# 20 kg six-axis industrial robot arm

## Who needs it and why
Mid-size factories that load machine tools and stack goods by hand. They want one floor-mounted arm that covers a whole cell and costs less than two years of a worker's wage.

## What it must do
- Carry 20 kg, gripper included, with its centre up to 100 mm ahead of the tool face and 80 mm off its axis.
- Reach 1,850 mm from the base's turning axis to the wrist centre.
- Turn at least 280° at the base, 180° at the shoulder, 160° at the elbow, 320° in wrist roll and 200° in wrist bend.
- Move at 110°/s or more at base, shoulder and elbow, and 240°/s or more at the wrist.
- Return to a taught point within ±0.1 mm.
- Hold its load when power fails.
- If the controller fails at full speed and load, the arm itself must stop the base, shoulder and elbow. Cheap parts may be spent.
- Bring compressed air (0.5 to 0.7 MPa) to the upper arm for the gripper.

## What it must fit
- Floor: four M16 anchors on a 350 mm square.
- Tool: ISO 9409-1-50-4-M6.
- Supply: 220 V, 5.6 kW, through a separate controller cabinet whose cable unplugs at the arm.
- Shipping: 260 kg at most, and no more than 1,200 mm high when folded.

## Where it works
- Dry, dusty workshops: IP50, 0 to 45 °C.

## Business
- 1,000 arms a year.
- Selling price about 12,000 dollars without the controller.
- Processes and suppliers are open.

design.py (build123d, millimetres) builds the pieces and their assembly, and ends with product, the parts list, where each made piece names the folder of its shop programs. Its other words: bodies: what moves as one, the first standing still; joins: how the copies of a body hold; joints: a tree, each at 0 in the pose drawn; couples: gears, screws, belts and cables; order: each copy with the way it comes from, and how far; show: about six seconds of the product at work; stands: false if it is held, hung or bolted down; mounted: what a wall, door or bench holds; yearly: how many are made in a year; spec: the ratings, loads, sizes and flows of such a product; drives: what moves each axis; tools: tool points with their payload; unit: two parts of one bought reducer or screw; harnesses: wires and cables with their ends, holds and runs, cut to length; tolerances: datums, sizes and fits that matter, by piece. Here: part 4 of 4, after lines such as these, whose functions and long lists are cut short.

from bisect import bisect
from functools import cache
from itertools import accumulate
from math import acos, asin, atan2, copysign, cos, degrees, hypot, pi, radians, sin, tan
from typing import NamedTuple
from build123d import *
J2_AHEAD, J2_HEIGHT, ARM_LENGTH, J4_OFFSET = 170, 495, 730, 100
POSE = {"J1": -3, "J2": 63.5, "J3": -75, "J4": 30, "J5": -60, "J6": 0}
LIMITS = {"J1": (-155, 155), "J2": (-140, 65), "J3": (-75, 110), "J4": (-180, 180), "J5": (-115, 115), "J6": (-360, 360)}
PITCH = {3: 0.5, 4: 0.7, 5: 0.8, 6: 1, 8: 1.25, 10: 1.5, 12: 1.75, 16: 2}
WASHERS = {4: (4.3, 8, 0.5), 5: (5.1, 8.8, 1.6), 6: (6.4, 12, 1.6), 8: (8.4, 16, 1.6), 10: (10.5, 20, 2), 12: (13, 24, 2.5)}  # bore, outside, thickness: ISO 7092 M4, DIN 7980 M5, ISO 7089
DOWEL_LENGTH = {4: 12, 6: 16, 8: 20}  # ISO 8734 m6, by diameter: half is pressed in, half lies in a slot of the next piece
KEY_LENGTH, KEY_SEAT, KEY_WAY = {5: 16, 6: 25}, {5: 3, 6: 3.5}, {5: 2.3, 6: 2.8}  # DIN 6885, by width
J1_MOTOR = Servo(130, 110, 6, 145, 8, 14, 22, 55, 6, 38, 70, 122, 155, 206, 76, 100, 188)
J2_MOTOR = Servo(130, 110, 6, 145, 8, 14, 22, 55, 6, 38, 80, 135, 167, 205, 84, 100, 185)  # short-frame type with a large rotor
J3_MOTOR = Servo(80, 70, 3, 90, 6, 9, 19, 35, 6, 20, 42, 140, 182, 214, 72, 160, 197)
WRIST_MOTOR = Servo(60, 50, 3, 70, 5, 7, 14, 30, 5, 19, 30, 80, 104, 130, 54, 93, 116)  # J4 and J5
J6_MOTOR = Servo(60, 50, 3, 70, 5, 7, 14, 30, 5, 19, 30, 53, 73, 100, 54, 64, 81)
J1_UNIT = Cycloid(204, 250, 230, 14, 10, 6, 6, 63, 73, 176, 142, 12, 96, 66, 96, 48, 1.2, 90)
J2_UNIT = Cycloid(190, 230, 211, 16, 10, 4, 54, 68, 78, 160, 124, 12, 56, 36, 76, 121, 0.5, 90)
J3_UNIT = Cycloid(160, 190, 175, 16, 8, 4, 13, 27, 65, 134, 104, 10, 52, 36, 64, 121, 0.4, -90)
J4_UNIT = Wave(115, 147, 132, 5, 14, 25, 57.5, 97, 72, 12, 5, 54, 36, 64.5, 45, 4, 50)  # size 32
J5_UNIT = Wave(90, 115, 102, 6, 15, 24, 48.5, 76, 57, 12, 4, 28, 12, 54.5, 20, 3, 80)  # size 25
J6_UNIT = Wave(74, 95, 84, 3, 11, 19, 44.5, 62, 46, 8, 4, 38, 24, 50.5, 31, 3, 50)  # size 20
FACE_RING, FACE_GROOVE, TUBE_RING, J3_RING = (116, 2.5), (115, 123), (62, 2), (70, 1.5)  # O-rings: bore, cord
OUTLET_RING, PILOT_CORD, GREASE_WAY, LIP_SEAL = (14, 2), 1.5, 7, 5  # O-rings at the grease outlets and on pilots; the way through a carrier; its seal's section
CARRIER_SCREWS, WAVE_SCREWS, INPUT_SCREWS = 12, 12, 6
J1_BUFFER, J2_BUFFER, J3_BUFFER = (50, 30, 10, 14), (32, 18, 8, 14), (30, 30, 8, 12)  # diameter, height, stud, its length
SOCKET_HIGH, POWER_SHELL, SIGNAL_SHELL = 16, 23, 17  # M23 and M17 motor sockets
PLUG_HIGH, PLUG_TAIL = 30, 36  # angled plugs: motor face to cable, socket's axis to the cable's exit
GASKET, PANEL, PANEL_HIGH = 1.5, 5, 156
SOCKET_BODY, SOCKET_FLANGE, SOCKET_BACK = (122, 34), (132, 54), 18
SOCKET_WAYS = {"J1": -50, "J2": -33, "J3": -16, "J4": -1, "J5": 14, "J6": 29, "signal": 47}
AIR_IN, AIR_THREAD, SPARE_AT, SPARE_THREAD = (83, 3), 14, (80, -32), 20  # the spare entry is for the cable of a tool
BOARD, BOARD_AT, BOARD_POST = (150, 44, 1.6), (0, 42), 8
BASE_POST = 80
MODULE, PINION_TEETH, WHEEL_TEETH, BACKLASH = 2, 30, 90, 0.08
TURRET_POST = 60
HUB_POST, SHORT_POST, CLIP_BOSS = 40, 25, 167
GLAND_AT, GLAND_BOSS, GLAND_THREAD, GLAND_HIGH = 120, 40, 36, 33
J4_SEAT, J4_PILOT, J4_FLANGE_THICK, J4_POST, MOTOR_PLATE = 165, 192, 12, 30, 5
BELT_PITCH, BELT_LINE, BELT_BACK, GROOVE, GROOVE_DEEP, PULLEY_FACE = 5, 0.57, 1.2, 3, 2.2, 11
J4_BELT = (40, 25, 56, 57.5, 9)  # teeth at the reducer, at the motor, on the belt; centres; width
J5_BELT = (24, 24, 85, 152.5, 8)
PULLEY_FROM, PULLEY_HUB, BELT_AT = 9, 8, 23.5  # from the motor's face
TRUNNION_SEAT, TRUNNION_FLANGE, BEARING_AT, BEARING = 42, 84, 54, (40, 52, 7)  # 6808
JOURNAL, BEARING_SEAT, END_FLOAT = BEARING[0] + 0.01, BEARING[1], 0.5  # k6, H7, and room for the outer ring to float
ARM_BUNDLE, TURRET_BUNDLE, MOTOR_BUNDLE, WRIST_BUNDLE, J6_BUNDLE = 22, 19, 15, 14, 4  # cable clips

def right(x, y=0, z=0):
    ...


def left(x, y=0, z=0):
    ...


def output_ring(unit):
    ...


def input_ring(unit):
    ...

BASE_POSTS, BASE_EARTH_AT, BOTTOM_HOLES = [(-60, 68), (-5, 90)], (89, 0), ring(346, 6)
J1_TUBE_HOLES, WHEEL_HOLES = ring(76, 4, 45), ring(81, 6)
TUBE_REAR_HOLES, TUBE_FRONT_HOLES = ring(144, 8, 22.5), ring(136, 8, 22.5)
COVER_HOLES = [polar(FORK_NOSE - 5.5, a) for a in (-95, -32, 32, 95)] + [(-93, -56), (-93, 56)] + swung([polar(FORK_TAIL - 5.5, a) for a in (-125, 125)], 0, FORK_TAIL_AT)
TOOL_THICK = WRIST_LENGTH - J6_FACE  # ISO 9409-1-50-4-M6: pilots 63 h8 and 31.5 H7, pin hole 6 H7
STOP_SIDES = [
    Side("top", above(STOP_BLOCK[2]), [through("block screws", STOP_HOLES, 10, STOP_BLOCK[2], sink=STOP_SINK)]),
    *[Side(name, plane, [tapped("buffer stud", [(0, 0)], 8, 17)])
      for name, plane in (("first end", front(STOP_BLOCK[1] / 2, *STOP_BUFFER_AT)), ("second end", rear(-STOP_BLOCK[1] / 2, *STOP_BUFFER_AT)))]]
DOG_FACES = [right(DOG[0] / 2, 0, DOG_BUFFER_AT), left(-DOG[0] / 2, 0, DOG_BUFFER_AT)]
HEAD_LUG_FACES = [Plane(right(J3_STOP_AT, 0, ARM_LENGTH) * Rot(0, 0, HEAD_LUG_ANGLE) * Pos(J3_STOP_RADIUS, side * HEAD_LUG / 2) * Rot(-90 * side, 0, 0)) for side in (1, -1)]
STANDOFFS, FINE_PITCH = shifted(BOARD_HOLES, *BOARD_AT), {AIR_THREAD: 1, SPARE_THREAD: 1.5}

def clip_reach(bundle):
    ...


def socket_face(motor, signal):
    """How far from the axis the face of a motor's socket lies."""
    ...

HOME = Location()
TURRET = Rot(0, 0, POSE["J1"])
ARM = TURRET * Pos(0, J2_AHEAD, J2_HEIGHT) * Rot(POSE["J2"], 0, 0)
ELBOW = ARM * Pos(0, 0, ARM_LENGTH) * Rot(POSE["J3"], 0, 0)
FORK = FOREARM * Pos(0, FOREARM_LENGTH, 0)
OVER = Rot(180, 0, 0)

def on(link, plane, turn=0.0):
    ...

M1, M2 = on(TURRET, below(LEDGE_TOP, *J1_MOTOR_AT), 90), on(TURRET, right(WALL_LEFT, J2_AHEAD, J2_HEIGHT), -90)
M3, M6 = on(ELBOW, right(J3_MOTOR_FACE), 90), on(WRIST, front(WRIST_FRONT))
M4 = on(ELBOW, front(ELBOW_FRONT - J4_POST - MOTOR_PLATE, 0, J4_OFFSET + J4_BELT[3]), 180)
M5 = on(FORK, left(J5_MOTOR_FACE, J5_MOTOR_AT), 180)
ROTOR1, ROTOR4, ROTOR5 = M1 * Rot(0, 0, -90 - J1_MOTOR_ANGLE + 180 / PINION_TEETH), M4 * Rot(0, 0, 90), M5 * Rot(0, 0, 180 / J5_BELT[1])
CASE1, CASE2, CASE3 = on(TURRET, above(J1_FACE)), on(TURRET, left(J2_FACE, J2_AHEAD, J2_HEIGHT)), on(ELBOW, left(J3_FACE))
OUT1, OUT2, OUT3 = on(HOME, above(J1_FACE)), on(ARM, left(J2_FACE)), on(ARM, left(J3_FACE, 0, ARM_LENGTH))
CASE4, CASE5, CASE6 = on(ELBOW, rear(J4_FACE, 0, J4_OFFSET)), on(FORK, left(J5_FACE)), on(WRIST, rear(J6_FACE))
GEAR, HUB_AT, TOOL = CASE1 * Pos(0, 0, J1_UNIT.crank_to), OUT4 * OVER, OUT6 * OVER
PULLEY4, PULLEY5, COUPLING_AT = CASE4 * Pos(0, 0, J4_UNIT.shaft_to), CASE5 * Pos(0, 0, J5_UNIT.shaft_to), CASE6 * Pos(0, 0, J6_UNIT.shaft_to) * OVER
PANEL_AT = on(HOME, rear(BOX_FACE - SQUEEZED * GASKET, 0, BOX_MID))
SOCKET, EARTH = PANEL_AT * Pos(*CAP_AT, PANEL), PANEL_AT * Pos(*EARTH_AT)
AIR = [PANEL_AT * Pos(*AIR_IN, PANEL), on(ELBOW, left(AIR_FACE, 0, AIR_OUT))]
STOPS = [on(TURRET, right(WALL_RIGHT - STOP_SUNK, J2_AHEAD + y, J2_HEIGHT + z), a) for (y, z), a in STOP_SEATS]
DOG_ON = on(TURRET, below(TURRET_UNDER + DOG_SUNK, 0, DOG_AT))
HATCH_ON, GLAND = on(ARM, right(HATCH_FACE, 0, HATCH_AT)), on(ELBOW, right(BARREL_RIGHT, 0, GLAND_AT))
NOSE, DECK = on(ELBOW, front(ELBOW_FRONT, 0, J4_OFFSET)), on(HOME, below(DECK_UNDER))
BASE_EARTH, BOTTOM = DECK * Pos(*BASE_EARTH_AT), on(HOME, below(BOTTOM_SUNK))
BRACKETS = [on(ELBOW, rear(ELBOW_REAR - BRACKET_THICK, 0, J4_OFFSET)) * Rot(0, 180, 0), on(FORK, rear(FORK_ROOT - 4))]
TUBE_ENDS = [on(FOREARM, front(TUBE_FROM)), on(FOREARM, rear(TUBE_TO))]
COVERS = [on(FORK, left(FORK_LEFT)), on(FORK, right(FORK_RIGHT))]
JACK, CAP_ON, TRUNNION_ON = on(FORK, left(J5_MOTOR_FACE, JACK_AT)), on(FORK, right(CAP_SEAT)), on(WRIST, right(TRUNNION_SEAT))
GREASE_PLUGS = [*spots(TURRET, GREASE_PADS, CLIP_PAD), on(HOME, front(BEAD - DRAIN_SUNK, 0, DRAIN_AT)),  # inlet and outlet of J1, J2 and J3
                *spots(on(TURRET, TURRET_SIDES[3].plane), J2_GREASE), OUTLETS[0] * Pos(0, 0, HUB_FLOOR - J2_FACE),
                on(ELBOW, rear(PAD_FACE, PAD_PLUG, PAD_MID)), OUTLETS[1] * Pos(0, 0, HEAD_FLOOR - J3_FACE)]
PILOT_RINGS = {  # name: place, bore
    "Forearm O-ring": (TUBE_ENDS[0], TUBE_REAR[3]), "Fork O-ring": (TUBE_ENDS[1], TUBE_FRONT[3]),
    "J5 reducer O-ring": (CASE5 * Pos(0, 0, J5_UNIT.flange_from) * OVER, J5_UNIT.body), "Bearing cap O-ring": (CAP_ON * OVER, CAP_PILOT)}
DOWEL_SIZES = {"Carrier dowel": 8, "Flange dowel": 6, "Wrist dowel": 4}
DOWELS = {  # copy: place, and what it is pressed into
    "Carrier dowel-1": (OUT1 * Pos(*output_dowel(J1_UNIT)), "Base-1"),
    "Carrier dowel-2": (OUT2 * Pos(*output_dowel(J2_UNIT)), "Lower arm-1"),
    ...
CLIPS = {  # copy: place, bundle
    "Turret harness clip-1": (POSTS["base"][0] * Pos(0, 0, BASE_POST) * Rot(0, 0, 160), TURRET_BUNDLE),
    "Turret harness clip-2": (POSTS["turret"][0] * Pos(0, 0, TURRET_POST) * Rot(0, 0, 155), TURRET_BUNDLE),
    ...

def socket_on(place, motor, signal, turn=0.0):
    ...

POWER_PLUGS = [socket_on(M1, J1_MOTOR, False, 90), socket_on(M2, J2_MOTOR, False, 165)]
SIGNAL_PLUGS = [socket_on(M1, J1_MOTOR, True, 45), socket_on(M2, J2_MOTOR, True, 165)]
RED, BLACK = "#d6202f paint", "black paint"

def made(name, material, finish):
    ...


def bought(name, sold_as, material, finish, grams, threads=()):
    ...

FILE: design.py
def threads(points, d, start, end, male=False, pitch=0.0):
    return [{"male": male, "d": d, "pitch": pitch or PITCH[d], "from": [u, v, start], "to": [u, v, end]} for u, v in points]


# Each servo and each reducer is bought as one unit, and listed by its parts
def servo(axis, motor, rating, brake, grams):
    seal = "shaft oil seal, " * (motor.frame > 70)  # the shafts of J1 to J3 stand in the reducers' grease
    name = f"AC servo motor {motor.frame} flange 220 V, {rating}, with {seal}24 V spring brake {brake} N m and 17-bit multi-turn absolute encoder ({axis})"
    power, signal = ([{"male": True, "d": d, "pitch": 1, "from": [socket_face(motor, s) + SOCKET_HIGH, 0, -z], "to": [socket_face(motor, s) + 3, 0, -z]}] * (motor.frame > 100)
                     for d, s, z in ((POWER_SHELL, False, motor.power_at), (SIGNAL_SHELL, True, motor.signal_at)))
    end = threads([(0, 0)], 6, motor.shaft_long, motor.shaft_long - 16) * (motor.frame > 70)
    return (bought(f"{axis} motor stator", name, "steel", BLACK, 0.58 * grams, power) | bought(f"{axis} motor rotor", name, "steel", "bright steel", 0.24 * grams, end)
            | bought(f"{axis} motor brake", name, "steel", BLACK, 0.14 * grams) | bought(f"{axis} motor encoder", name, "aluminium", BLACK, 0.04 * grams, signal))


def cycloid(axis, unit, rated, moment, grams):
    name = f"cycloidal reducer, {unit.ratio} to 1, {rated} N m rated, two angular contact main bearings for {moment} N m, output lip seal"
    crank = threads(WHEEL_HOLES, 6, unit.crank_to, unit.crank_to - 13) * (unit is J1_UNIT)
    return (bought(f"{axis} reducer case", name, "alloy steel", "dark grey steel", grams[0]) | bought(f"{axis} main bearing", name, "bearing steel", "ground steel", grams[3])
            | bought(f"{axis} output seal", name, "rubber NBR", "black rubber", round(unit.carrier / 9))
            | bought(f"{axis} reducer carrier", name, "alloy steel", "blackened steel", grams[1], threads(output_ring(unit), unit.out_screw, 0, 2.2 * unit.out_screw))
            | bought(f"{axis} reducer crank", name, "alloy steel", "bright steel", grams[2], crank) | {f"{axis} case O-ring": {"bought": f"ORING {unit.body - 4}x2.5", "material": "rubber NBR"}})

def wave(axis, unit, size, rated, grams, finish):
    name = f"strain wave reducer, unit size {size}, {unit.ratio} to 1, {rated} N m, with crossed roller bearing, bore {unit.bore}"
    return (bought(f"{axis} reducer housing", name, "alloy steel", finish, grams[0])
            | bought(f"{axis} reducer output", name, "bearing steel", "bright steel", grams[1], threads(output_ring(unit), unit.out_screw, 0, 2.2 * unit.out_screw))
            | bought(f"{axis} wave generator", name, "alloy steel", "bright steel", grams[2], threads(input_ring(unit), unit.in_screw, unit.shaft_to, unit.shaft_to - 9)))


def belt_drive(axis, belt, grams):
    screw = [{"male": False, "d": 4, "pitch": 0.7, "from": [-14, 0, PULLEY_FROM + PULLEY_HUB / 2], "to": [-7, 0, PULLEY_FROM + PULLEY_HUB / 2]}]
    return (bought(f"{axis} belt", f"timing belt HTD 5M, {belt[4]} wide, endless, {belt[2] * BELT_PITCH} long, {belt[2]} teeth", "rubber", "black rubber", grams)
            | bought(f"{axis} motor pulley", f"timing pulley HTD 5M, {belt[1]} teeth, flanged, bore 14, keyway", "aluminium", "aluminium", 38, screw))


def post(name, length):
    return bought(name, f"hexagon standoff M6 x {length}, male and female, steel", "steel", "zinc steel", 0.66 * length, threads([(0, 0)], 6, 0, -8, True) + threads([(0, 0)], 6, length, length - 13))


def hard_washer(name, d, grams):
    return bought(name, "hardened washer ISO {} M{}, {} x {} x {}, 300 HV".format(7092 if d == 4 else 7089, d, *WASHERS[d]), "steel", "blackened steel", grams)


def clip(name, bundle):
    return bought(name, f"P-clip {bundle} mm, band 14 wide, rubber-lined steel, M6", "steel", "zinc steel", 4 + bundle / 2)


def buffer(name, d, high, stud, long, finish, grams):
    return bought(name, f"stop buffer {d} x {high}, polyurethane on a steel plate, stud M{stud}", "polyurethane on steel", finish, grams, threads([(0, 0)], stud, 0, -long, True))


# Cap screws are class 12.9. Those in shafts, gears, pulleys and the belt jack go in with medium thread lock.
# On cast aluminium they bear on hardened washers, and are tightened so that the seat takes 150 MPa at most:
# J2 carrier M12 85 N m (45 kN), J3 carrier M10 50 N m (32 kN), forearm M8 25 N m (20 kN), fork M6 10 N m (11 kN), J5 output M4 3.2 N m (5 kN).
FASTENERS = {  # name: standard, count
    "Plate screw": ("ISO7380 M6x16", 4), "Socket screw": ("ISO7380 M4x8", 4), "Socket cap screw": ("ISO7380 M5x8", 4), "Bottom cover screw": ("ISO7380 M5x8", len(BOTTOM_HOLES)),
    "Board screw": ("ISO7380 M3x6", 4), "Earth stud": ("ISO7380 M5x12", 1), "Base earth screw": ("ISO4762 M5x12", 1), "Clip screw": ("ISO7380 M6x12", len(CLIPS)),
    "J1 carrier screw": ("ISO4762 M12x45", CARRIER_SCREWS), "J1 case screw": ("ISO4762 M10x75", J1_UNIT.screws), "J1 tube screw": ("ISO4762 M5x12", 4),
    "Centre gear screw": ("ISO4762 M6x25", 6), "J1 motor screw": ("ISO4762 M8x30", 4), "Shaft screw": ("ISO4762 M6x40", 2),
    "J2 carrier screw": ("ISO4762 M12x45", CARRIER_SCREWS), "J2 case screw": ("ISO4762 M10x30", J2_UNIT.screws), "J2 motor screw": ("ISO4762 M8x30", 4),
    "Stop block screw": ("ISO4762 M10x50", 4), "Stop dog screw": ("ISO4762 M12x70", 2), "Hatch screw": ("ISO4762 M5x16", 4),
    "J3 carrier screw": ("ISO4762 M10x35", CARRIER_SCREWS), "J3 case screw": ("ISO4762 M8x30", J3_UNIT.screws), "J3 motor screw": ("ISO4762 M6x20", 4),
    "J3 shaft screw": ("ISO4762 M6x50", 1), "Side dome screw": ("ISO4762 M5x16", 6), "Rear dome screw": ("ISO4762 M5x16", 4), "Bracket screw, thread lock": ("ISO4762 M5x12", 4),
    "J4 housing screw": ("ISO4762 M6x25", 8), "J4 reducer screw": ("ISO4762 M5x20", WAVE_SCREWS), "J4 output screw": ("ISO4762 M5x20", J4_UNIT.out_screws),
    "J4 tube screw, thread lock": ("ISO4762 M4x12", 3), "J4 pulley screw": ("ISO4762 M4x25", INPUT_SCREWS), "J4 plate screw": ("ISO4762 M6x16", 4), "J4 motor screw": ("ISO4762 M5x12", 4),
    "Forearm screw": ("ISO4762 M8x35", 8), "Fork screw": ("ISO4762 M6x30", 8), "Pulley set screw": ("ISO4026 M4x6", 2),
    "J5 reducer screw": ("ISO4762 M6x18", WAVE_SCREWS), "J5 output screw": ("ISO4762 M4x16", J5_UNIT.out_screws), "J5 pulley screw": ("ISO4762 M3x20", INPUT_SCREWS),
    "J5 plate screw": ("ISO4762 M4x12", 4), "J5 motor screw": ("ISO4762 M5x12", 4), "Jack block screw": ("ISO4762 M4x16", 2), "Belt tension screw": ("ISO4026 M4x20", 1),
    "Trunnion screw": ("ISO4762 M4x12", 6), "Bearing cap screw": ("ISO4762 M4x12", 6), "Fork cover screw": ("ISO4762 M4x10", 2 * len(COVER_HOLES)),
    "J6 housing screw": ("ISO4762 M5x20", 4), "J6 reducer screw": ("ISO4762 M3x16", WAVE_SCREWS), "J6 output screw": ("ISO4762 M4x16", J6_UNIT.out_screws),
    "J6 coupling screw": ("ISO4762 M3x10", INPUT_SCREWS), "J6 motor screw": ("ISO4762 M5x16", 4)}
PLATED = ("Plate screw", "Bottom cover screw", "Socket cap screw", "Earth stud", "Side dome screw", "Rear dome screw", "J1 case screw", "J2 motor screw", "Fork cover screw")
COUNT = {name: count for name, (_, count) in FASTENERS.items()} | {"J2 stop buffer": 4, "J4 motor post": 4, "Side dome spring washer": 6, "Rear dome spring washer": 4,
                                                                   "J2 carrier washer": CARRIER_SCREWS, "J3 carrier washer": CARRIER_SCREWS, "Forearm washer": 8, "Fork washer": 8,
                                                                   "J5 output washer": J5_UNIT.out_screws, "J5 plate washer": 4, "Board standoff": 4} | dict.fromkeys(
    ("J1 main bearing", "J2 main bearing", "J3 main bearing", "J2 key", "J3 key", "Motor O-ring", "Power plug", "Signal plug", "Stop block", "J1 stop buffer", "J3 stop buffer", "Outlet O-ring",
     "Cover gasket", "Fork cover", "Base post", "Turret post"), 2)
BALL_BEARING, LOCK_WASHER = "sealed ball bearing 6808-2RS, 40 x 52 x 7", "spring lock washer M5, DIN 7980, square section, 5.1 x 8.8 x 1.6"
PIECES = {  # the A356 castings are solution treated and aged (T6) before they are machined
    **made("Base", "ductile iron", BLACK), **made("Turret", "ductile iron", RED), **made("Lower arm", "aluminium A356", RED), **made("Elbow housing", "aluminium A356", RED),
    **made("Forearm tube", "aluminium A356", RED), **made("Fork", "aluminium A356", RED), **made("Wrist housing", "aluminium A356", RED),
    **made("Side dome", "ABS", "black plastic"), **made("Rear dome", "ABS", "black plastic"), **made("Socket cap", "ABS", "black plastic"), **made("Fork cover", "aluminium A380", BLACK),
    **made("J4 housing", "aluminium 6061-T6", RED), **made("Forearm hub", "aluminium 6061-T6", RED), **made("J6 housing", "aluminium 6061-T6", BLACK),
    **made("Bearing cap", "aluminium 6061-T6", "aluminium"), **made("J4 pulley", "aluminium 6061-T6", "aluminium"), **made("J5 pulley", "aluminium 6061-T6", "aluminium"),
    **made("Centre gear", "case-hardening steel 16MnCr5", "ground steel"), **made("J1 pinion", "case-hardening steel 16MnCr5", "ground steel"),
    **made("J2 input shaft", "alloy steel 42CrMo4", "bright steel"), **made("J3 input shaft", "alloy steel 42CrMo4", "bright steel"), **made("J6 coupling", "steel C45", "bright steel"),
    **made("J1 cable tube", "steel C45", "blackened steel"), **made("J4 cable tube", "steel C45", "blackened steel"), **made("Trunnion", "steel C45", "blackened steel"),
    **made("Tool flange", "steel C45", "blackened steel"), **made("Stop block", "steel C45", "blackened steel"), **made("Jack block", "steel C45", "blackened steel"),
    **made("Connector plate", "mild steel S235", BLACK), **made("Arm hatch", "aluminium 5052-H32", RED), **made("End washer", "mild steel S235", "blackened steel"),
    **made("J4 motor plate", "mild steel S235", "zinc steel"), **made("J5 motor plate", "mild steel S235", "zinc steel"), **made("Cable bracket", "mild steel S235", "zinc steel"),
    **made("Plate gasket", "rubber NBR", "black rubber"), **made("Cover gasket", "rubber NBR", "black rubber"), **made("Encoder board", "FR4", "green"),
    **made("Stop dog", "steel C45", "blackened steel"), **made("Side dome gasket", "foam", "black rubber"), **made("Rear dome gasket", "foam", "black rubber"),
    **made("Bottom cover", "galvanised steel DX51D", "zinc steel"),
    **servo("J1", J1_MOTOR, "1.5 kW, 7.2 N m at 2000 rpm", 12, 9200), **servo("J2", J2_MOTOR, "3 kW, 14.3 N m at 2000 rpm", 16, 12000),
    **servo("J3", J3_MOTOR, "1 kW, 4 N m at 2500 rpm", 5, 4600), **servo("J4", WRIST_MOTOR, "400 W, 1.27 N m at 3000 rpm", 1.5, 1600),
    **servo("J5", WRIST_MOTOR, "400 W, 1.27 N m at 3000 rpm", 1.5, 1600), **servo("J6", J6_MOTOR, "200 W, 0.64 N m at 3000 rpm", 1.5, 1150),
    **cycloid("J1", J1_UNIT, 980, 2450, (9300, 7000, 2200, 500)), **cycloid("J2", J2_UNIT, 1080, 2940, (5200, 7700, 900, 450)), **cycloid("J3", J3_UNIT, 412, 1670, (3200, 4700, 600, 400)),
    **wave("J4", J4_UNIT, 32, 76, (2050, 770, 880), "grey steel"), **wave("J5", J5_UNIT, 25, 63, (1100, 580, 400), "grey steel"),
    **wave("J6", J6_UNIT, 20, 25, (670, 285, 320), "blackened steel"),
    **belt_drive("J4", J4_BELT, 9), **belt_drive("J5", J5_BELT, 12),
    **bought("J5 bearing outer ring", BALL_BEARING, "bearing steel", "ground steel", 18), **bought("J5 bearing inner ring", BALL_BEARING, "bearing steel", "ground steel", 15),
    **bought("J1 shaft seal", "rotary shaft seal 60 x 80 x 8, type A, nbr", "rubber NBR", "black rubber", 35),
    **{name: {"bought": f"ORING {bore}x{cord}", "material": "rubber NBR"}
       for name, (bore, cord) in {"Motor O-ring": FACE_RING, "J1 carrier O-ring": FACE_RING, "J1 tube O-ring": TUBE_RING, "J3 motor O-ring": J3_RING, "Outlet O-ring": OUTLET_RING,
                                  **{name: (bore, PILOT_CORD) for name, (_, bore) in PILOT_RINGS.items()}}.items()},
    **bought("J6 housing O-ring", "O-ring, NBR 70, cord 2, 295 round", "rubber NBR", "black rubber", 1.1),
    **hard_washer("J2 carrier washer", 12, 6.3), **hard_washer("J3 carrier washer", 10, 3.6), **hard_washer("Forearm washer", 8, 1.8), **hard_washer("Fork washer", 6, 1),
    **hard_washer("J5 output washer", 4, 0.14), **hard_washer("J5 plate washer", 4, 0.14),
    **{name: {"bought": f"dowel pin ISO 8734, {d} m6 x {DOWEL_LENGTH[d]}, hardened", "material": "bearing steel", "finish": "ground steel", "grams": round(0.0061 * d * d * DOWEL_LENGTH[d], 1)}
       for name, d in DOWEL_SIZES.items()},
    **bought("Board standoff", f"hexagon standoff M3 x {BOARD_POST}, male and female, brass", "brass", "nickel", 1.7, threads([(0, 0)], 3, 0, -PANEL, True) + threads([(0, 0)], 3, BOARD_POST, BOARD_POST - 6)),
    **bought("Blanking plug", "blanking plug M20 x 1.5 with sealing lip, nylon", "PA6", "black plastic", 9, threads([(0, 0)], SPARE_THREAD, 0, -8, True, FINE_PITCH[SPARE_THREAD])),
    **bought("Dust grommet", "split membrane grommet for a 68 mm hole, nbr", "rubber NBR", "black rubber", 14),
    **bought("Clip nut", "serrated flange nut M6, class 8, zinc plated, DIN 6923", "steel", "zinc steel", 3.8, threads([(0, 0)], 6, 0, 6)),
    **bought("Earth spring washer", LOCK_WASHER, "spring steel", "zinc steel", 0.5),
    **{f"J{k} key": {"bought": f"parallel key DIN6885 A {w} x {w} x {KEY_LENGTH[w]}, steel C45", "material": "steel C45", "finish": "bright steel", "grams": grams}
       for axes, w, grams in (("123", 6, 6.7), ("456", 5, 2.9)) for k in axes},
    **bought("Grease plug", "taper screw plug DIN906 M10x1, zinc plated", "steel", "zinc steel", 4, threads([(0, 0)], 10, 0, -8, True, 1)),
    **bought("Earth nut", "serrated flange nut M5, class 8, zinc plated, DIN 6923", "steel", "zinc steel", 2.1, threads([(0, 0)], 5, 0, 5)),
    **bought("Side dome spring washer", LOCK_WASHER, "spring steel", "zinc steel", 0.5), **bought("Rear dome spring washer", LOCK_WASHER, "spring steel", "zinc steel", 0.5),
    **bought("Multipole socket", "heavy-duty modular panel socket, six 6-pin power modules 400 V 16 A and a 16-pin signal module", "zinc alloy and polycarbonate", "grey plastic", 260),
    **bought("Power plug", "angled servo power plug M23, 6 pins, 630 V 28 A", "zinc alloy", "dark grey steel", 110, threads([(0, 0)], POWER_SHELL, 6, SOCKET_HIGH, pitch=1)),
    **bought("Signal plug", "angled encoder plug M17, 7 pins, screened", "zinc alloy", "dark grey steel", 55, threads([(0, 0)], SIGNAL_SHELL, 6, SOCKET_HIGH, pitch=1)),
    **bought("Cable gland", "cable gland M36 x 1.5, bundle 18 to 26 mm, with a split multi-cable sealing insert, nylon", "PA6", "light grey plastic", 45, threads([(0, 0)], GLAND_THREAD, 0, -15, True, 1.5)),
    **bought("Air fitting", "push-in bulkhead union M14 x 1, 6 mm tube, 10 bar", "brass", "nickel", 28, threads([(0, 0)], AIR_THREAD, 0, -22, True, 1)),
    **buffer("J1 stop buffer", *J1_BUFFER, "#b5bd4c plastic", 110), **buffer("J2 stop buffer", *J2_BUFFER, "#b5bd4c plastic", 35), **buffer("J3 stop buffer", *J3_BUFFER, "#b5bd4c plastic", 40),
    **post("Base post", BASE_POST), **post("Turret post", TURRET_POST), **post("Hub post", HUB_POST), **post("Short post", SHORT_POST), **post("J4 motor post", J4_POST),
    **clip("Turret harness clip", TURRET_BUNDLE), **clip("Motor cable clip", MOTOR_BUNDLE), **clip("Arm harness clip", ARM_BUNDLE),
    **clip("Wrist cable clip", WRIST_BUNDLE), **clip("J6 wire clip", J6_BUNDLE),
    **{name: {"bought": standard} | ({"finish": "zinc steel"} if name in PLATED else {}) for name, (standard, _) in FASTENERS.items()}}


def every(*names):
    """All copies of the pieces named; a copy or a group stands for itself."""
    return [copy for name in names for copy in ([f"{name}-{k + 1}" for k in range(COUNT.get(name, 1))] if name in PIECES else [name])]


def motor_case(axis):
    return every(*(f"{axis} motor {part}" for part in ("stator", "brake", "encoder")))


def dome_parts(dome):
    return f"{dome} gasket", dome, f"{dome} spring washer", f"{dome} screw"


def clipped(*copies):
    return [name for copy in copies for name in (copy, f"Clip screw-{list(CLIPS).index(copy) + 1}")]


def point(place, x=0.0, y=0.0, z=0.0):
    return [round(v, 3) for v in (place * Pos(x, y, z)).position]


def way(place, x=0.0, y=0.0, z=1.0):
    return [round(v, 6) for v in (place * Pos(x, y, z)).position - place.position]


# The belts run, but are listed with the links that carry them
BODIES = {
    "base": every("Base"),
    "turret": every("Turret", "J1 reducer case", "J1 main bearing", "J1 case O-ring", "J1 case screw", "J1 shaft seal", *motor_case("J1"), "J1 motor screw", "J1 stop buffer",
                    "Stop dog", "Stop dog screw", "J1 output seal", "J2 output seal", "Dust grommet",
                    "J2 reducer case", "J2 main bearing", "J2 case O-ring", "J2 case screw", *motor_case("J2"), "J2 motor screw", "Motor O-ring", "Power plug", "Signal plug",
                    "Stop block", "Stop block screw", "J2 stop buffer", "Turret post", "Short post", "Grease plug-1", "Grease plug-3",
                    *clipped("Turret harness clip-2", "Motor cable clip-1", "Arm harness clip-2")),
    "lower arm": every("Lower arm", "J2 reducer carrier", "J2 carrier screw", "J3 reducer carrier", "J3 carrier screw", "Arm hatch", "Hatch screw", "Hub post",
                       "Grease plug-4", "Grease plug-6", "Outlet O-ring", "Carrier dowel-2", "Carrier dowel-3", "J3 stop buffer",
                       "J2 carrier washer", "J3 carrier washer", *clipped("Arm harness clip-3", "Arm harness clip-4")),
    "elbow": every("Elbow housing", "J3 reducer case", "J3 main bearing", "J3 case O-ring", "J3 case screw", *motor_case("J3"), "J3 motor screw", "J3 output seal", "Grease plug-5", "Flange dowel-1",
                   "J3 motor O-ring", "Cable gland", "Air fitting-2", *dome_parts("Side dome"), *dome_parts("Rear dome"), "J4 housing", "J4 housing screw", "J4 reducer housing",
                   "J4 reducer screw", "J4 motor post", "J4 motor plate", "J4 plate screw", *motor_case("J4"), "J4 motor screw", "J4 belt", "Cable bracket-1",
                   "Bracket screw, thread lock-1", "Bracket screw, thread lock-2", "Clip nut-1", *clipped("Wrist cable clip-1")),
    "forearm": every("Forearm tube", "Forearm hub", "J4 reducer output", "J4 output screw", "J4 cable tube", "J4 tube screw, thread lock", "Forearm screw", "Fork", "Fork screw",
                     "Forearm washer", "Fork washer", "J5 plate washer", *PILOT_RINGS, "Flange dowel-2", "Flange dowel-3", "Wrist dowel-1",
                     "J5 reducer housing", "J5 reducer screw", "J5 motor plate", "J5 plate screw", *motor_case("J5"), "J5 motor screw", "J5 belt", "Jack block", "Jack block screw",
                     "Belt tension screw", "J5 bearing outer ring", "Bearing cap", "Bearing cap screw", "Cover gasket", "Fork cover", "Fork cover screw", "Cable bracket-2",
                     "Bracket screw, thread lock-3", "Bracket screw, thread lock-4", "Clip nut-2", *clipped("Wrist cable clip-2", "J6 wire clip-1", "J6 wire clip-2")),
    "wrist": every("Wrist housing", "J5 reducer output", "J5 output screw", "Trunnion", "Trunnion screw", "J5 bearing inner ring", "J6 housing", "J6 housing screw",
                   "J6 reducer housing", "J6 reducer screw", *motor_case("J6"), "J6 motor screw", "J5 output washer", "J6 housing O-ring", "Wrist dowel-2", "Wrist dowel-3", "Wrist dowel-4"),
    "flange": every("Tool flange", "J6 reducer output", "J6 output screw", "Wrist dowel-5"),
    "J1 crank": every("J1 reducer crank", "Centre gear", "Centre gear screw"),
    "J1 rotor": every("J1 motor rotor", "J1 key", "J1 pinion", "End washer-1", "Shaft screw-1"),
    "J2 rotor": every("J2 motor rotor", "J2 key", "J2 input shaft", "End washer-2", "Shaft screw-2", "J2 reducer crank"),
    "J3 rotor": every("J3 motor rotor", "J3 key", "J3 input shaft", "End washer-3", "J3 shaft screw", "J3 reducer crank"),
    "J4 input": every("J4 wave generator", "J4 pulley", "J4 pulley screw"),
    "J4 rotor": every("J4 motor rotor", "J4 key", "J4 motor pulley", "Pulley set screw-1"),
    "J5 input": every("J5 wave generator", "J5 pulley", "J5 pulley screw"),
    "J5 rotor": every("J5 motor rotor", "J5 key", "J5 motor pulley", "Pulley set screw-2"),
    "J6 rotor": every("J6 motor rotor", "J6 key", "J6 coupling", "J6 coupling screw", "J6 wave generator")}


def hinge(name, parent, child, place):
    joint = {"name": name, "type": "hinge", "on": parent, "moves": child, "at": point(place), "axis": way(place)}
    return joint | ({"range": [limit - POSE[name] for limit in LIMITS[name]]} if name in LIMITS else {})


# ---- Order of assembly
def put(place, travel, *names):
    """A step that brings copies in from the place's +z side; from its -z side, if travel is negative."""
    return {"put": every(*names), "from": way(place, z=copysign(1, travel)), "travel": abs(travel)}


def between_flanges(name, place, points, travel):
    """Screws that come in from the side of a tube, and then go along it."""
    return [{"put": [copy], "path": [way(place, z=travel), way(place, u, v, 0)]} for copy, (u, v) in zip(every(name), points)]


def group(name, first, *steps):
    return {"group": name, "steps": [{"put": every(*first)}, *steps]}


def motor_group(axis, rotor, *steps):
    return group(f"{axis} drive", [*motor_case(axis), f"{axis} motor rotor"], put(on(rotor, right(0)), 10, f"{axis} key-1"), *steps)


def cycloid_group(axis, place, *steps):
    return group(f"{axis} reducer", [f"{axis} reducer case", f"{axis} reducer carrier", f"{axis} reducer crank", f"{axis} main bearing", f"{axis} output seal"], put(place, 40, f"{axis} case O-ring"), *steps)


def wave_unit(axis):
    return f"{axis} reducer housing", f"{axis} reducer output", f"{axis} wave generator"


def clip_steps(copy, travel=14):
    return [put(CLIPS[copy][0], travel, name) for name in clipped(copy)]


def bracket_clip(k):
    return [*clip_steps(f"Wrist cable clip-{k}"), put(CLIPS[f"Wrist cable clip-{k}"][0], -12, f"Clip nut-{k}")]


def pin(copy):
    return put(DOWELS[copy][0], 25, copy)


# The endless belts are slipped over their pulleys while the motor plates are slack, not wound
# Each clip is closed round its harness once that is laid. The wrist is wired on the bench, and its tail is drawn through the forearm as it goes on.
# The trunnion and the faces of the wrist's reducers go on with flange sealant.
ORDER = [
    {"put": ["Base-1"]}, pin("Carrier dowel-1"), put(GREASE_PLUGS[1], 20, "Grease plug-2"),
    cycloid_group("J1", CASE1, put(GEAR, 20, "Centre gear"), put(GEAR, 45, "Centre gear screw")),
    group("dog", ["Stop dog"], *(put(on(DOG_ON, face), 20, f"J1 stop buffer-{k + 1}") for k, face in enumerate(DOG_FACES))),
    group("turret", ["Turret"], put(TURRET, -90, "J1 shaft seal"), put(TURRET, -80, "@J1 reducer"), put(TURRET, -90, "J1 case screw"), put(DOG_ON, 80, "@dog"), put(DOG_ON, 90, "Stop dog screw")),
    put(HOME, 20, "J1 carrier O-ring"), put(HOME, 80, "@turret"), put(DECK, 50, "J1 carrier screw"), put(DECK, 20, "J1 tube O-ring"), put(DECK, 350, "J1 cable tube"),
    put(DECK, 20, "J1 tube screw"), put(DECK, 20, "Base post"), put(DECK, 20, "Earth spring washer"), put(DECK, 20, "Base earth screw"),
    put(TURRET, 20, "Turret post", "Short post"), put(TURRET, 20, "Grease plug-1"),
    cycloid_group("J2", CASE2), put(CASE2, -130, "@J2 reducer"), put(CASE2, -100, "J2 case screw"),
    *[step for k, place in enumerate(STOPS) for step in (
        group(f"stop {k + 1}", [f"Stop block-{k + 1}"], *(put(on(place, side.plane), 20, f"J2 stop buffer-{2 * k + n + 1}") for n, side in enumerate(STOP_SIDES[1:]))),
        put(place, 100, f"@stop {k + 1}"))],
    put(STOPS[0], 100, "Stop block screw"), put(M2, -20, "Grease plug-3"),
    motor_group("J2", M2, put(M2, 60, "J2 input shaft"), put(on(M2, left(0)), 10, "J2 key-2"), put(M2, 10, "End washer-2"), put(M2, 50, "Shaft screw-2")),
    put(M2, -20, "Motor O-ring-2"), put(M2, -260, "@J2 drive"), put(M2, -230, "J2 motor screw"),
    motor_group("J1", ROTOR1, put(M1, 60, "J1 pinion"), put(M1, 20, "End washer-1"), put(M1, 60, "Shaft screw-1")),
    put(M1, -20, "Motor O-ring-1"), put(M1, -380, "@J1 drive"), put(M1, -300, "J1 motor screw"),
    *[put(place, 20, f"{name} plug-{k + 1}") for name, places in (("Power", POWER_PLUGS), ("Signal", SIGNAL_PLUGS)) for k, place in enumerate(places)],
    *clip_steps("Turret harness clip-1"), *clip_steps("Turret harness clip-2"), *clip_steps("Motor cable clip-1"),
    group("arm", ["Lower arm"], pin("Carrier dowel-2"), pin("Carrier dowel-3"), put(OUT2, 20, "Outlet O-ring"), put(OUT2, -130, "Grease plug-4", "Grease plug-6"),
          *(put(on(ARM, face), 20, f"J3 stop buffer-{k + 1}") for k, face in enumerate(HEAD_LUG_FACES))),
    put(OUT2, -150, "@arm"), put(OUT2, -130, "J2 carrier washer"), put(OUT2, -170, "J2 carrier screw"), put(OUT2, -130, "Hub post"),

    cycloid_group("J3", CASE3),
    motor_group("J3", M3, put(M3, 40, "J3 input shaft"), put(on(M3, left(0)), 10, "J3 key-2"), put(M3, 10, "End washer-3"), put(M3, 60, "J3 shaft screw")),
    motor_group("J4", ROTOR4, put(M4, 40, "J4 motor plate"), put(M4, -140, "J4 motor screw"), put(M4, 30, "J4 motor pulley"), put(on(ROTOR4, left(0)), 12, "Pulley set screw-1")),
    group("J4 gearbox", ["J4 housing"], put(NOSE, 50, *wave_unit("J4")), put(NOSE, 40, "J4 reducer screw"), put(NOSE, -20, "J4 pulley"), put(NOSE, -35, "J4 pulley screw"),
          put(NOSE, -20, "J4 motor post"), put(NOSE, -40, "@J4 drive"), {"put": ["J4 belt-1"], "in_place": "wound"}, put(NOSE, -150, "J4 plate screw")),
    group("elbow", ["Elbow housing"], pin("Flange dowel-1"), put(M3, 80, "@J3 reducer"), put(M3, 60, "J3 case screw"), put(M3, -160, "J3 motor O-ring"),
          put(M3, -240, "@J3 drive"), put(M3, -240, "J3 motor screw"),
          put(M3, 20, "Cable gland"), put(M3, -40, "Air fitting-2"), put(NOSE, -20, "Grease plug-5"), put(NOSE, 180, "@J4 gearbox"), put(NOSE, 90, "J4 housing screw")),
    put(M3, -360, "@elbow"), put(M3, 120, "J3 carrier washer"), put(M3, 150, "J3 carrier screw"),
    group("hub", ["Forearm hub"], pin("Wrist dowel-1"), pin("Flange dowel-2")),
    put(NOSE, 20, "@hub"), put(NOSE, 40, "J4 output screw"), put(NOSE, 125, "J4 cable tube"), put(NOSE, 20, "J4 tube screw, thread lock"), put(NOSE, 20, "Forearm O-ring"), put(NOSE, 20, "Forearm tube"),
    *between_flanges("Forearm washer", TUBE_ENDS[0], TUBE_REAR_HOLES, 5), *between_flanges("Forearm screw", TUBE_ENDS[0], TUBE_REAR_HOLES, 40),

    motor_group("J5", ROTOR5, put(M5, 40, "J5 motor plate"), put(M5, -140, "J5 motor screw"), put(M5, 30, "J5 motor pulley"), put(on(ROTOR5, left(0)), 12, "Pulley set screw-2")),
    motor_group("J6", M6),
    group("J6 reducer", wave_unit("J6"), put(M6, -25, "J6 coupling"), put(M6, -15, "J6 coupling screw")),
    group("flange", ["Tool flange"], pin("Wrist dowel-5")),
    group("J6 gearbox", ["J6 housing"], put(M6, -40, "@J6 drive"), put(M6, -120, "J6 motor screw"), put(M6, 50, "@J6 reducer"), put(M6, 35, "J6 reducer screw"),
          put(M6, 15, "@flange"), put(M6, 30, "J6 output screw")),
    group("trunnion", ["Trunnion"], put(CAP_ON, 15, "J5 bearing outer ring", "J5 bearing inner ring")),
    group("jack", ["Jack block"], put(on(JACK, right(0)), 25, "Belt tension screw")),
    group("wrist", ["Fork"], pin("Flange dowel-3"), put(M6, 150, "Wrist housing"), put(M5, 70, "Wrist dowel-2"), pin("Wrist dowel-3"), pin("Wrist dowel-4"),
          put(M5, 50, "J5 reducer O-ring"), put(M5, 60, *wave_unit("J5")), put(M5, 50, "J5 reducer screw"), put(M5, -125, "J5 output washer"), put(M5, -125, "J5 output screw"),
          put(M5, -30, "@trunnion"), put(M5, -35, "Trunnion screw"), put(M5, -20, "Bearing cap O-ring"), put(M5, -20, "Bearing cap"), put(M5, -20, "Bearing cap screw"),
          put(M6, 20, "J6 housing O-ring"), put(M6, 115, "@J6 gearbox"), put(M6, 95, "J6 housing screw"), put(M5, 15, "J5 pulley"), put(M5, 25, "J5 pulley screw"), put(M5, 170, "@J5 drive"),
          {"put": ["J5 belt-1"], "in_place": "wound"}, put(M5, 40, "@jack"), put(M5, 45, "Jack block screw"), put(M5, 45, "J5 plate washer"), put(M5, 45, "J5 plate screw"),
          put(BRACKETS[1], 15, "Fork O-ring"), put(BRACKETS[1], 15, "Cable bracket-2"), put(BRACKETS[1], 70, "Bracket screw, thread lock-3", "Bracket screw, thread lock-4"),
          *clip_steps("J6 wire clip-1"), *clip_steps("J6 wire clip-2"), *bracket_clip(2)),
    put(NOSE, 70, "@wrist"), *between_flanges("Fork washer", TUBE_ENDS[1], TUBE_FRONT_HOLES, 5), *between_flanges("Fork screw", TUBE_ENDS[1], TUBE_FRONT_HOLES, 35),
    group("bracket 1", ["Cable bracket-1"], *bracket_clip(1)),
    {"put": ["@bracket 1"], "path": [way(ELBOW, 0, -4, 4), way(ELBOW, 0, -70, 0)]}, put(NOSE, -25, "Bracket screw, thread lock-1", "Bracket screw, thread lock-2"),
    *clip_steps("Arm harness clip-1"), put(BOTTOM, 20, "Bottom cover"), put(BOTTOM, 20, "Bottom cover screw"),
    put(TURRET, 10, "Dust grommet"), *clip_steps("Arm harness clip-2"), *clip_steps("Arm harness clip-3", 90),
    {"put": ["Arm harness clip-4"], "path": [way(ARM, 3, 8, 0), way(ARM, 70, 0, 0)]}, clip_steps("Arm harness clip-4", 75)[1], put(HATCH_ON, 20, "Arm hatch"), put(HATCH_ON, 30, "Hatch screw"),

    group("connector plate", ["Connector plate"], put(PANEL_AT, -15, "Board standoff"), put(PANEL_AT, 25, "Multipole socket"), put(PANEL_AT, 20, "Socket screw"),
          put(PANEL_AT, 30, "Air fitting-1", "Earth stud", "Blanking plug"), put(PANEL_AT, -25, "Earth nut"), put(PANEL_AT, -20, "Encoder board"), put(PANEL_AT, -25, "Board screw")),
    put(PANEL_AT, 15, "Plate gasket"), put(PANEL_AT, 45, "@connector plate"), put(PANEL_AT, 30, "Plate screw"), put(PANEL_AT, 25, "Socket cap"), put(PANEL_AT, 30, "Socket cap screw"),
    *[put(place, -125, name) for place, dome in ((M3, "Side dome"), (NOSE, "Rear dome")) for name in dome_parts(dome)],
    *[put(place, 40, *names) for k, place in enumerate(COVERS) for names in (
        [f"Cover gasket-{k + 1}"], [f"Fork cover-{k + 1}"], every("Fork cover screw")[k * len(COVER_HOLES):(k + 1) * len(COVER_HOLES)])]]


# ---- Wiring. The controller holds the drivers, the supplies and the stop circuit; all reach the arm at the multipole socket,
# whose cap comes off for the flanged hood of the controller's cable. The cap's four screws lock that hood to the plate.
# Motor phases, 220 V, from drivers 1 to 6: 6, 13.4, 4, 2.6, 2.6 and 1.6 A; cores U, V, W and PE of each motor cable.
# At peak they take three times as much, but driver 2 is limited to 24.6 A, which keeps the J2 reducer within its peak torque.
# Brakes, 24 V, 3 A in all, from each driver's brake output: the last two cores of each motor cable. The stop button drops drivers and brakes.
# Encoders, 5 V, 0.6 A, and one RS-485 pair to each driver: signal link, encoder board, encoder cables. Turn counters, 3.6 V: the cells on that board.
# Each encoder's screen goes through pin 7 of every plug to the board, which earths it by its standoffs and passes it on to the controller.
MOTOR_CABLES = {"J1": (1, 6, 0.8), "J2": (2.5, 13.4, 0.8), "J3": (0.75, 4, 0.5), "J4": (0.5, 2.6, 0.3), "J5": (0.5, 2.6, 0.3), "J6": (0.34, 1.6, 0.3)}  # mm2, amps of motor and brake
J2_BRAKE_CORE, J2_CABLE = 0.5, 10  # mm2, diameter: thin brake cores lie between the four thick ones, so that the cable coils round J1
SCREEN = ("SCREEN", "clear", 0)

# Plug pairs under the rear dome, so that the J4 belt and the forearm come off with the harnesses in place
WRIST_PLUGS_AT = -78
WRIST_PLUGS = {"J5 power pair": ("Micro-Fit 2x3", 66, 130), "J5 signal pair": ("Nano-Fit 2x4", 48, 136), "J6 power pair": ("Micro-Fit 2x3", 48, 114), "J6 signal pair": ("Nano-Fit 2x4", 66, 108)}


def power_cores(axis):
    _, amps, brake = MOTOR_CABLES[axis]
    return [(f"{axis}_U", "brown", amps), (f"{axis}_V", "black", amps), (f"{axis}_W", "grey", amps), ("PE", "green-yellow", 0), (f"{axis}_BRAKE+", "red", brake), (f"{axis}_BRAKE-", "blue", brake)]


def signal_cores(axis):
    return [("+5V", "red", 0.1), ("GND", "black", 0.1), (f"{axis}_D+", "blue", 0.02), (f"{axis}_D-", "white", 0.02), ("VBAT", "brown", 0.001), ("GND", "grey", 0.001), SCREEN]


def cable(kind, start, end, cores, pins=range(1, 8)):
    return {"kind": kind, "from": start, "to": end, "cores": [[net, str(k), str(k), colour, amps] for k, (net, colour, amps) in enumerate(cores, 1) if k in pins]}


def loose_cores(size, start, end, cores, pins=range(1, 8)):
    return [[net, f"{start}.{k}", f"{end}.{k}", f"{size} mm2 {colour} PTFE", amps] for k, (net, colour, amps) in enumerate(cores, 1) if k in pins]

def motor_cable(axis, start, end):
    size = MOTOR_CABLES[axis][0]
    if axis == "J2":
        cores = [(net, f"{colour} {J2_BRAKE_CORE} mm2" if "BRAKE" in net else colour, amps) for net, colour, amps in power_cores(axis)]
        return cable(f"4x{size}+2x{J2_BRAKE_CORE} robot cable", start, end, cores) | {"d": J2_CABLE}
    return cable(f"6x{size} robot cable", start, end, power_cores(axis))


def axis_cables(axis, ends=("motor", "encoder")):
    return [motor_cable(axis, f"{axis} socket", f"{axis} {ends[0]}"),
            cable("3x2x0.14 screened robot cable", f"{axis} board", f"{axis} {ends[1]}", signal_cores(axis))]


def socket_end(name, plug):
    return {"on": "Multipole socket-1", "by": plug, "at": point(SOCKET, SOCKET_WAYS[name], 0, -SOCKET_BACK), "out": way(SOCKET, z=-1), "row": way(SOCKET, 0, 1, 0), "keyed": "coding pins"}


def base_ends(*axes):
    return {name: end for axis in axes for name, end in (
        (f"{axis} socket", socket_end(axis, "Mega-Fit 2x3" if axis == "J2" else "Mini-Fit 2x3")), (f"{axis} board", {"board": "Encoder board-1", "ref": axis, "keyed": "numbered sleeves"}))}


def wrist_cables(end):
    """The cables of J5 and J6 on one side of the plugs under the rear dome."""
    lines = zip(WRIST_PLUGS, axis_cables("J5") + axis_cables("J6", ("power jacket", "signal jacket")))
    return [line | {end: name} for name, line in lines]


def wrist_plugs(ahead, mates):
    return {name: {"by": plug, "body": "elbow", "at": point(ELBOW, x, WRIST_PLUGS_AT, z), "out": way(ELBOW, 0, ahead, 0), "row": way(ELBOW), "keyed": "numbered sleeves",
                   "mates": f"{mates}.{name}"} for name, (plug, x, z) in WRIST_PLUGS.items()}


def tails(*axes):
    """Long enough to be plugged in before the connector plate is screwed on."""
    return [[f"{axis} {end}", long, "base"] for axis in axes for end, long in (("socket", 185), ("board", 195))]


def plug_end(copy, plug, kind, place):
    return {"on": copy, "drawn": plug, "by": kind, "at": point(place, PLUG_TAIL, 0, PLUG_HIGH), "out": way(place, 1, 0, 0), "fitted_in_place": True}


def motor_ends(axis, place, motor, plugs=("Mini-Fit 2x3", "Micro-Fit 2x4")):
    seats = (socket_on(place, motor, signal) for signal in (False, True))
    return {f"{axis} {name}": {"on": f"{axis} motor {part}-1", "by": plug, "at": point(seat), "out": way(seat), "row": way(seat, 1, 0, 0), "fitted_in_place": True}
            for name, part, plug, seat in zip(("motor", "encoder"), ("brake", "encoder"), plugs, seats)}


def hose_end(k):
    return {"on": f"Air fitting-{k + 1}", "by": "fitting", "at": point(AIR[k], z=-22), "out": way(AIR[k], z=-1)}


def held(copy):
    place, bundle = CLIPS[copy]
    return {"by": copy, "at": point(place, clip_reach(bundle), 0, bundle / 2 + 2), "along": way(place, 0, 1, 0), "after": clipped(copy)[1]}


def breakout(link, at, along):
    return {"at": point(link, *at), "along": way(link, *along)}


def led(link, *points):
    return [point(link, *p) for p in points]


def sleeved(*via, cover="grey sleeve"):  # up to 38 across at the elbow
    return {"via": list(via), "cover": cover}


def tied(*via):
    return {"via": list(via), "cover": "ties"}


# Both harnesses lie in a free coil round J1 in the bell of the base, which winds and unwinds as the turret turns: 800 and 700 mm between their clips.
# Every run that turns in a tube is sleeved. J6's power and signal cores cross J5 in a sleeve and a clip each, and the data pair keeps its screen
HARNESSES = [
    {"name": "Turret harness", "after": "Signal plug-2",
     "ends": {**base_ends("J1", "J2"),
              **{f"J{k + 1} motor": plug_end(f"J{k + 1} motor stator-1", f"Power plug-{k + 1}", "M23 6", place) for k, place in enumerate(POWER_PLUGS)},
              **{f"J{k + 1} encoder": plug_end(f"J{k + 1} motor encoder-1", f"Signal plug-{k + 1}", "M17 7", place) for k, place in enumerate(SIGNAL_PLUGS)}},
     "holds": {"base": held("Turret harness clip-1"), "rear post": held("Turret harness clip-2"), "front post": held("Motor cable clip-1")},
     "runs": [*tails("J1", "J2"),
              sleeved("base", 800, *led(HOME, (-100, 10, 50), (-58, 84, 25), (26, 94, 18), (72, 35, 25), (42, -22, 52), (0, -24, 100), (-10, -12, 160), (-12, -11, 335)), "rear post", cover="sleeve"),
              tied("rear post", 320, *led(TURRET, (-36, -92, 432), (-24, -62, 468), (-14, -15, 438)), "front post"),
              ["rear post", 210, *led(TURRET, (-60, -135, 385), (-105, -130, 385)), "J1 motor"],
              ["rear post", 310, *led(TURRET, (-80, -125, 392), (-160, -115, 420), (-175, -110, 490)), "J1 encoder"],
              ["front post", 135, *led(TURRET, (-80, 100, 400)), "J2 motor"],
              ["front post", 205, *led(TURRET, (-130, 75, 410)), "J2 encoder"]],
     "cables": axis_cables("J1") + axis_cables("J2")},
    {"name": "Arm harness", "after": "Bracket screw, thread lock-2",
     "ends": {**base_ends("J3", "J4", "J5", "J6"), "air in": hose_end(0), "air out": hose_end(1),
              **motor_ends("J3", M3, J3_MOTOR), **motor_ends("J4", M4, WRIST_MOTOR), **wrist_plugs(1, "Wrist harness")},
     "holds": {"base": held("Arm harness clip-1"), "turret": held("Arm harness clip-2"), "hub": held("Arm harness clip-3"), "hatch": held("Arm harness clip-4"),
               "gland": {"by": "Cable gland-1", "at": point(GLAND, z=9), "along": way(GLAND)},
               "elbow": breakout(ELBOW, (-45, -60, 125), (-1, 0, 0))},
     "runs": [*tails("J3", "J4", "J5", "J6"), ["air in", 200, "base"],
              sleeved("base", 700, *led(HOME, (-58, 0, 68), (-35, 58, 66), (28, 64, 72), (52, 18, 92), (22, -2, 125), (10, 4, 170), (9, 5, 335)), *led(TURRET, (35, 5, 380)), "turret"),
              sleeved("turret", 540, *led(TURRET, (150, 90, 350), (180, 170, 340), (200, 260, 345), (235, 295, 410), (245, 255, 470)), "hub"),
              sleeved("hub", 505, *led(ARM, (185, 0, 150), (192, -8, 350)), "hatch"),
              sleeved("hatch", 538, *led(ARM, (170, -8, 640), (175, 0, 700)), *led(TURRET, (240, -460, 800), (278, -455, 855), (259, -455, 891), (211, -458, 925)), "gland"),
              tied("gland", 185, *led(ELBOW, (55, -30, 124), (15, -60, 128)), "elbow"),
              ["elbow", 145, *led(ELBOW, (-95, -25, 85)), "J3 motor"], ["elbow", 190, *led(ELBOW, (-95, -40, 75), (-150, -20, 80)), "J3 encoder"],
              ["elbow", 115, *led(ELBOW, (-80, -25, 130)), "J4 motor"], ["elbow", 108, *led(ELBOW, (-75, -48, 138)), "J4 encoder"],
              ["gland", 238, *led(ELBOW, (50, 10, 118), (-35, 20, 120)), "air out"],
              *[["gland", long, name] for name, long in zip(WRIST_PLUGS, (107, 122, 122, 107))]],
     "cables": [*axis_cables("J3"), *axis_cables("J4"), *wrist_cables("to"), {"kind": "PU hose", "d": 6, "from": "air in", "to": "air out"}]},
    {"name": "Wrist harness", "after": "Bracket screw, thread lock-4",
     "ends": {**wrist_plugs(-1, "Arm harness"), **motor_ends("J5", M5, WRIST_MOTOR), **motor_ends("J6", M6, J6_MOTOR, ("Micro-Fit 2x3", "DF11 2x4")),
              **{f"J6 {name} jacket": {"by": "strip", "body": "forearm", **breakout(FORK, (62, -135, z), (0, 1, 0))} for name, z in (("power", 7), ("signal", -4))}},
     "holds": {"dome": held("Wrist cable clip-1"), "fork": held("Wrist cable clip-2"), "power clip": held("J6 wire clip-1"), "signal clip": held("J6 wire clip-2")},
     "runs": [*[[name, 175, *led(ELBOW, (x - 12, -135, z - 10), (25, -150, 104)), "dome"] for name, (_, x, z) in WRIST_PLUGS.items()],
              sleeved("dome", 700, *led(ELBOW, (0, 100, J4_OFFSET), (0, 220, J4_OFFSET)), "fork", cover="sleeve"),
              ["fork", 145, "J5 motor"], ["fork", 150, "J5 encoder"],
              ["fork", 230, *led(FORK, (15, -225, 18), (52, -185, 18)), "J6 power jacket"], ["fork", 230, *led(FORK, (15, -225, -18), (52, -185, -18)), "J6 signal jacket"],
              sleeved("J6 power jacket", 38, "power clip", 140, *led(FORK, (74, -50, 5), (72, -5, 4)), "J6 motor", cover="sleeve"),
              sleeved("J6 signal jacket", 38, "signal clip", 135, *led(FORK, (74, -50, -8), (68, -12, -6)), "J6 encoder", cover="sleeve")],
     "cables": [*wrist_cables("from"), cable("1x2x0.08 screened robot cable", "J6 signal jacket", "J6 encoder", signal_cores("J6"), (3, 4, 7)) | {"d": 2}],
     "wires": [*loose_cores(MOTOR_CABLES["J6"][0], "J6 power jacket", "J6 motor", power_cores("J6")), *loose_cores(0.14, "J6 signal jacket", "J6 encoder", signal_cores("J6"), (1, 2, 5, 6))]},
    {"name": "Signal link", "after": "Board screw-1",
     "ends": {"socket": socket_end("signal", "Micro-Fit 2x8"), "board": {"board": "Encoder board-1", "ref": "J7"}},
     "runs": [{"via": ["socket", 95, *led(PANEL_AT, (44, 14, -55)), "board"], "cover": "twisted"}],
     "wires": [[net, f"socket.{k + 1}", f"board.{k + 1}", f"AWG24 {colour}", amps]
               for k, (net, colour, amps) in enumerate([("+5V_IN", "red", 0.6), ("GND", "black", 0.6), *(core for axis in POSE for core in signal_cores(axis)[2:4]), SCREEN, SCREEN])]},
    {"name": "Earth lead", "after": "Earth nut-1",
     "ends": {"socket": {"on": "Multipole socket-1", "by": "ferrule", "at": point(SOCKET, 56, -10, -SOCKET_BACK), "out": way(SOCKET, z=-1)},
              "stud": {"on": "Earth stud-1", "by": "ring M5", "at": point(EARTH), "out": way(EARTH, 0, -1, 0), "row": way(EARTH, z=-1)}},
     "runs": [["socket", 100, *led(PANEL_AT, (48, -10, -44), (66, 8, -25)), "stud"]],
     "wires": [["PE", "socket.1", "stud.1", "2.5 mm2 green-yellow"]]},
    {"name": "Base earth lead", "after": "Bracket screw, thread lock-2",
     "ends": {"socket": {"on": "Multipole socket-1", "by": "ferrule", "at": point(SOCKET, 56, 10, -SOCKET_BACK), "out": way(SOCKET, z=-1)},
              "screw": {"on": "Base earth screw-1", "by": "ring M5", "at": point(BASE_EARTH), "out": way(BASE_EARTH, 0, 1, 0), "row": way(BASE_EARTH)}},
     "runs": [["socket", 280, *led(HOME, (60, -160, 110), (78, -80, 132)), "screw"]],
     "wires": [["PE", "socket.1", "screw.1", "2.5 mm2 green-yellow"]]}]

# Rated: motor torque x ratio x 0.8 at J1, 0.85 at J2 and J3, 0.7 at the wrist, or the reducer's rating if that is less. Peak: the reducer's limit.
# At top speed the motors turn 2,700 to 4,000 rpm, past their rated speed, and give less than this
DRIVES = {"J1": (829, 2450, 122), "J2": (1080, 2700, 163), "J3": (410, 1030, 136), "J4": (70, 210, 273), "J5": (63, 137, 300), "J6": (22, 56, 375)}  # N m rated and peak, deg/s
WORK = [(0, 0, 0, 0, -90, 0), (-80, -45, 10, 0, -55, -180), (-80, -10, 5, 0, -85, -180), (80, -10, 20, 0, -100, 180), (80, -50, 40, 90, 45, 0)]  # rise, pick, lift, swing, load

product = {
    "name": "Six-axis industrial robot arm, 20 kg",
    "yearly": 1000,
    "pieces": PIECES,
    "bodies": BODIES,
    "joins": [["J1 shaft seal-1", "Turret-1", "press"], ["Dust grommet-1", "Turret-1", "press"], ["J5 bearing inner ring-1", "Trunnion-1", "press"],
              *[[copy, seat, "press"] for copy, (_, seat) in DOWELS.items()]],
    "joints": [
        hinge("J1", "base", "turret", CASE1), hinge("J2", "turret", "lower arm", CASE2 * OVER), hinge("J3", "lower arm", "elbow", CASE3 * OVER),
        hinge("J4", "elbow", "forearm", CASE4 * OVER), hinge("J5", "forearm", "wrist", CASE5 * OVER), hinge("J6", "wrist", "flange", CASE6 * OVER),
        hinge("J1 crank", "turret", "J1 crank", GEAR), hinge("J1 rotor", "turret", "J1 rotor", M1 * OVER), hinge("J2 rotor", "turret", "J2 rotor", M2),
        hinge("J3 rotor", "elbow", "J3 rotor", M3), hinge("J4 input", "elbow", "J4 input", PULLEY4 * OVER), hinge("J4 rotor", "elbow", "J4 rotor", M4),
        hinge("J5 input", "forearm", "J5 input", PULLEY5 * OVER), hinge("J5 rotor", "forearm", "J5 rotor", M5 * OVER), hinge("J6 rotor", "wrist", "J6 rotor", M6)],
    "couples": [
        {"follows": "J1 crank", "drive": "J1", "ratio": J1_UNIT.ratio, "between": ["J1 reducer crank-1", "J1 reducer carrier-1"], "unit": True},
        {"follows": "J1 rotor", "drive": "J1 crank", "ratio": -WHEEL_TEETH / PINION_TEETH, "between": ["J1 pinion-1", "Centre gear-1"]},
        {"follows": "J2 rotor", "drive": "J2", "ratio": -J2_UNIT.ratio, "between": ["J2 reducer crank-1", "J2 reducer carrier-1"], "unit": True},
        {"follows": "J3 rotor", "drive": "J3", "ratio": J3_UNIT.ratio, "between": ["J3 reducer crank-1", "J3 reducer carrier-1"], "unit": True},
        {"follows": "J4 input", "drive": "J4", "ratio": -J4_UNIT.ratio, "between": ["J4 wave generator-1", "J4 reducer output-1"], "unit": True},
        {"follows": "J4 rotor", "drive": "J4 input", "between": ["J4 motor pulley-1", "J4 pulley-1"], "belt": "J4 belt-1"},
        {"follows": "J5 input", "drive": "J5", "ratio": -J5_UNIT.ratio, "between": ["J5 wave generator-1", "J5 reducer output-1"], "unit": True},
        {"follows": "J5 rotor", "drive": "J5 input", "between": ["J5 motor pulley-1", "J5 pulley-1"], "belt": "J5 belt-1"},
        {"follows": "J6 rotor", "drive": "J6", "ratio": -J6_UNIT.ratio, "between": ["J6 wave generator-1", "J6 reducer output-1"], "unit": True}],
    "drives": [{"joint": axis, "by": [f"{axis} motor stator-1", f"{axis} motor rotor-1"], "rated": rated, "peak": peak, "speed": speed, "brake": True} for axis, (rated, peak, speed) in DRIVES.items()],
    "tools": [{"on": "Tool flange-1", "at": point(TOOL, z=TOOL_THICK), "payload_kg": 20}],
    "harnesses": HARNESSES,
    "order": ORDER,
    "show": [{"move": {axis: angle - POSE[axis] for axis, angle in zip(POSE, pose)}, "seconds": 1.5} for pose in (*WORK, POSE.values())],
    "stands": False,
    "mounted": ["Base-1"],
    "tolerances": {"Bearing cap": {"features": [{"at": [BEARING_SEAT / 2, 0, 0], "size": "H7"}]},
                   "Trunnion": {"features": [{"at": [JOURNAL / 2, 0, BEARING_AT - TRUNNION_SEAT + 3], "size": "js6"}]},
                   "Tool flange": {"features": [{"at": [15.75, 0, TOOL_THICK - 3], "size": "H7"}]}},
    "spec": {"grams": 230000, "volts": 220, "watts": 5600, "ip": 50, "celsius": [0, 45], "mates": [["Tool flange-1", "PCD 50"], ["Base-1", "holes 350"]]},
}
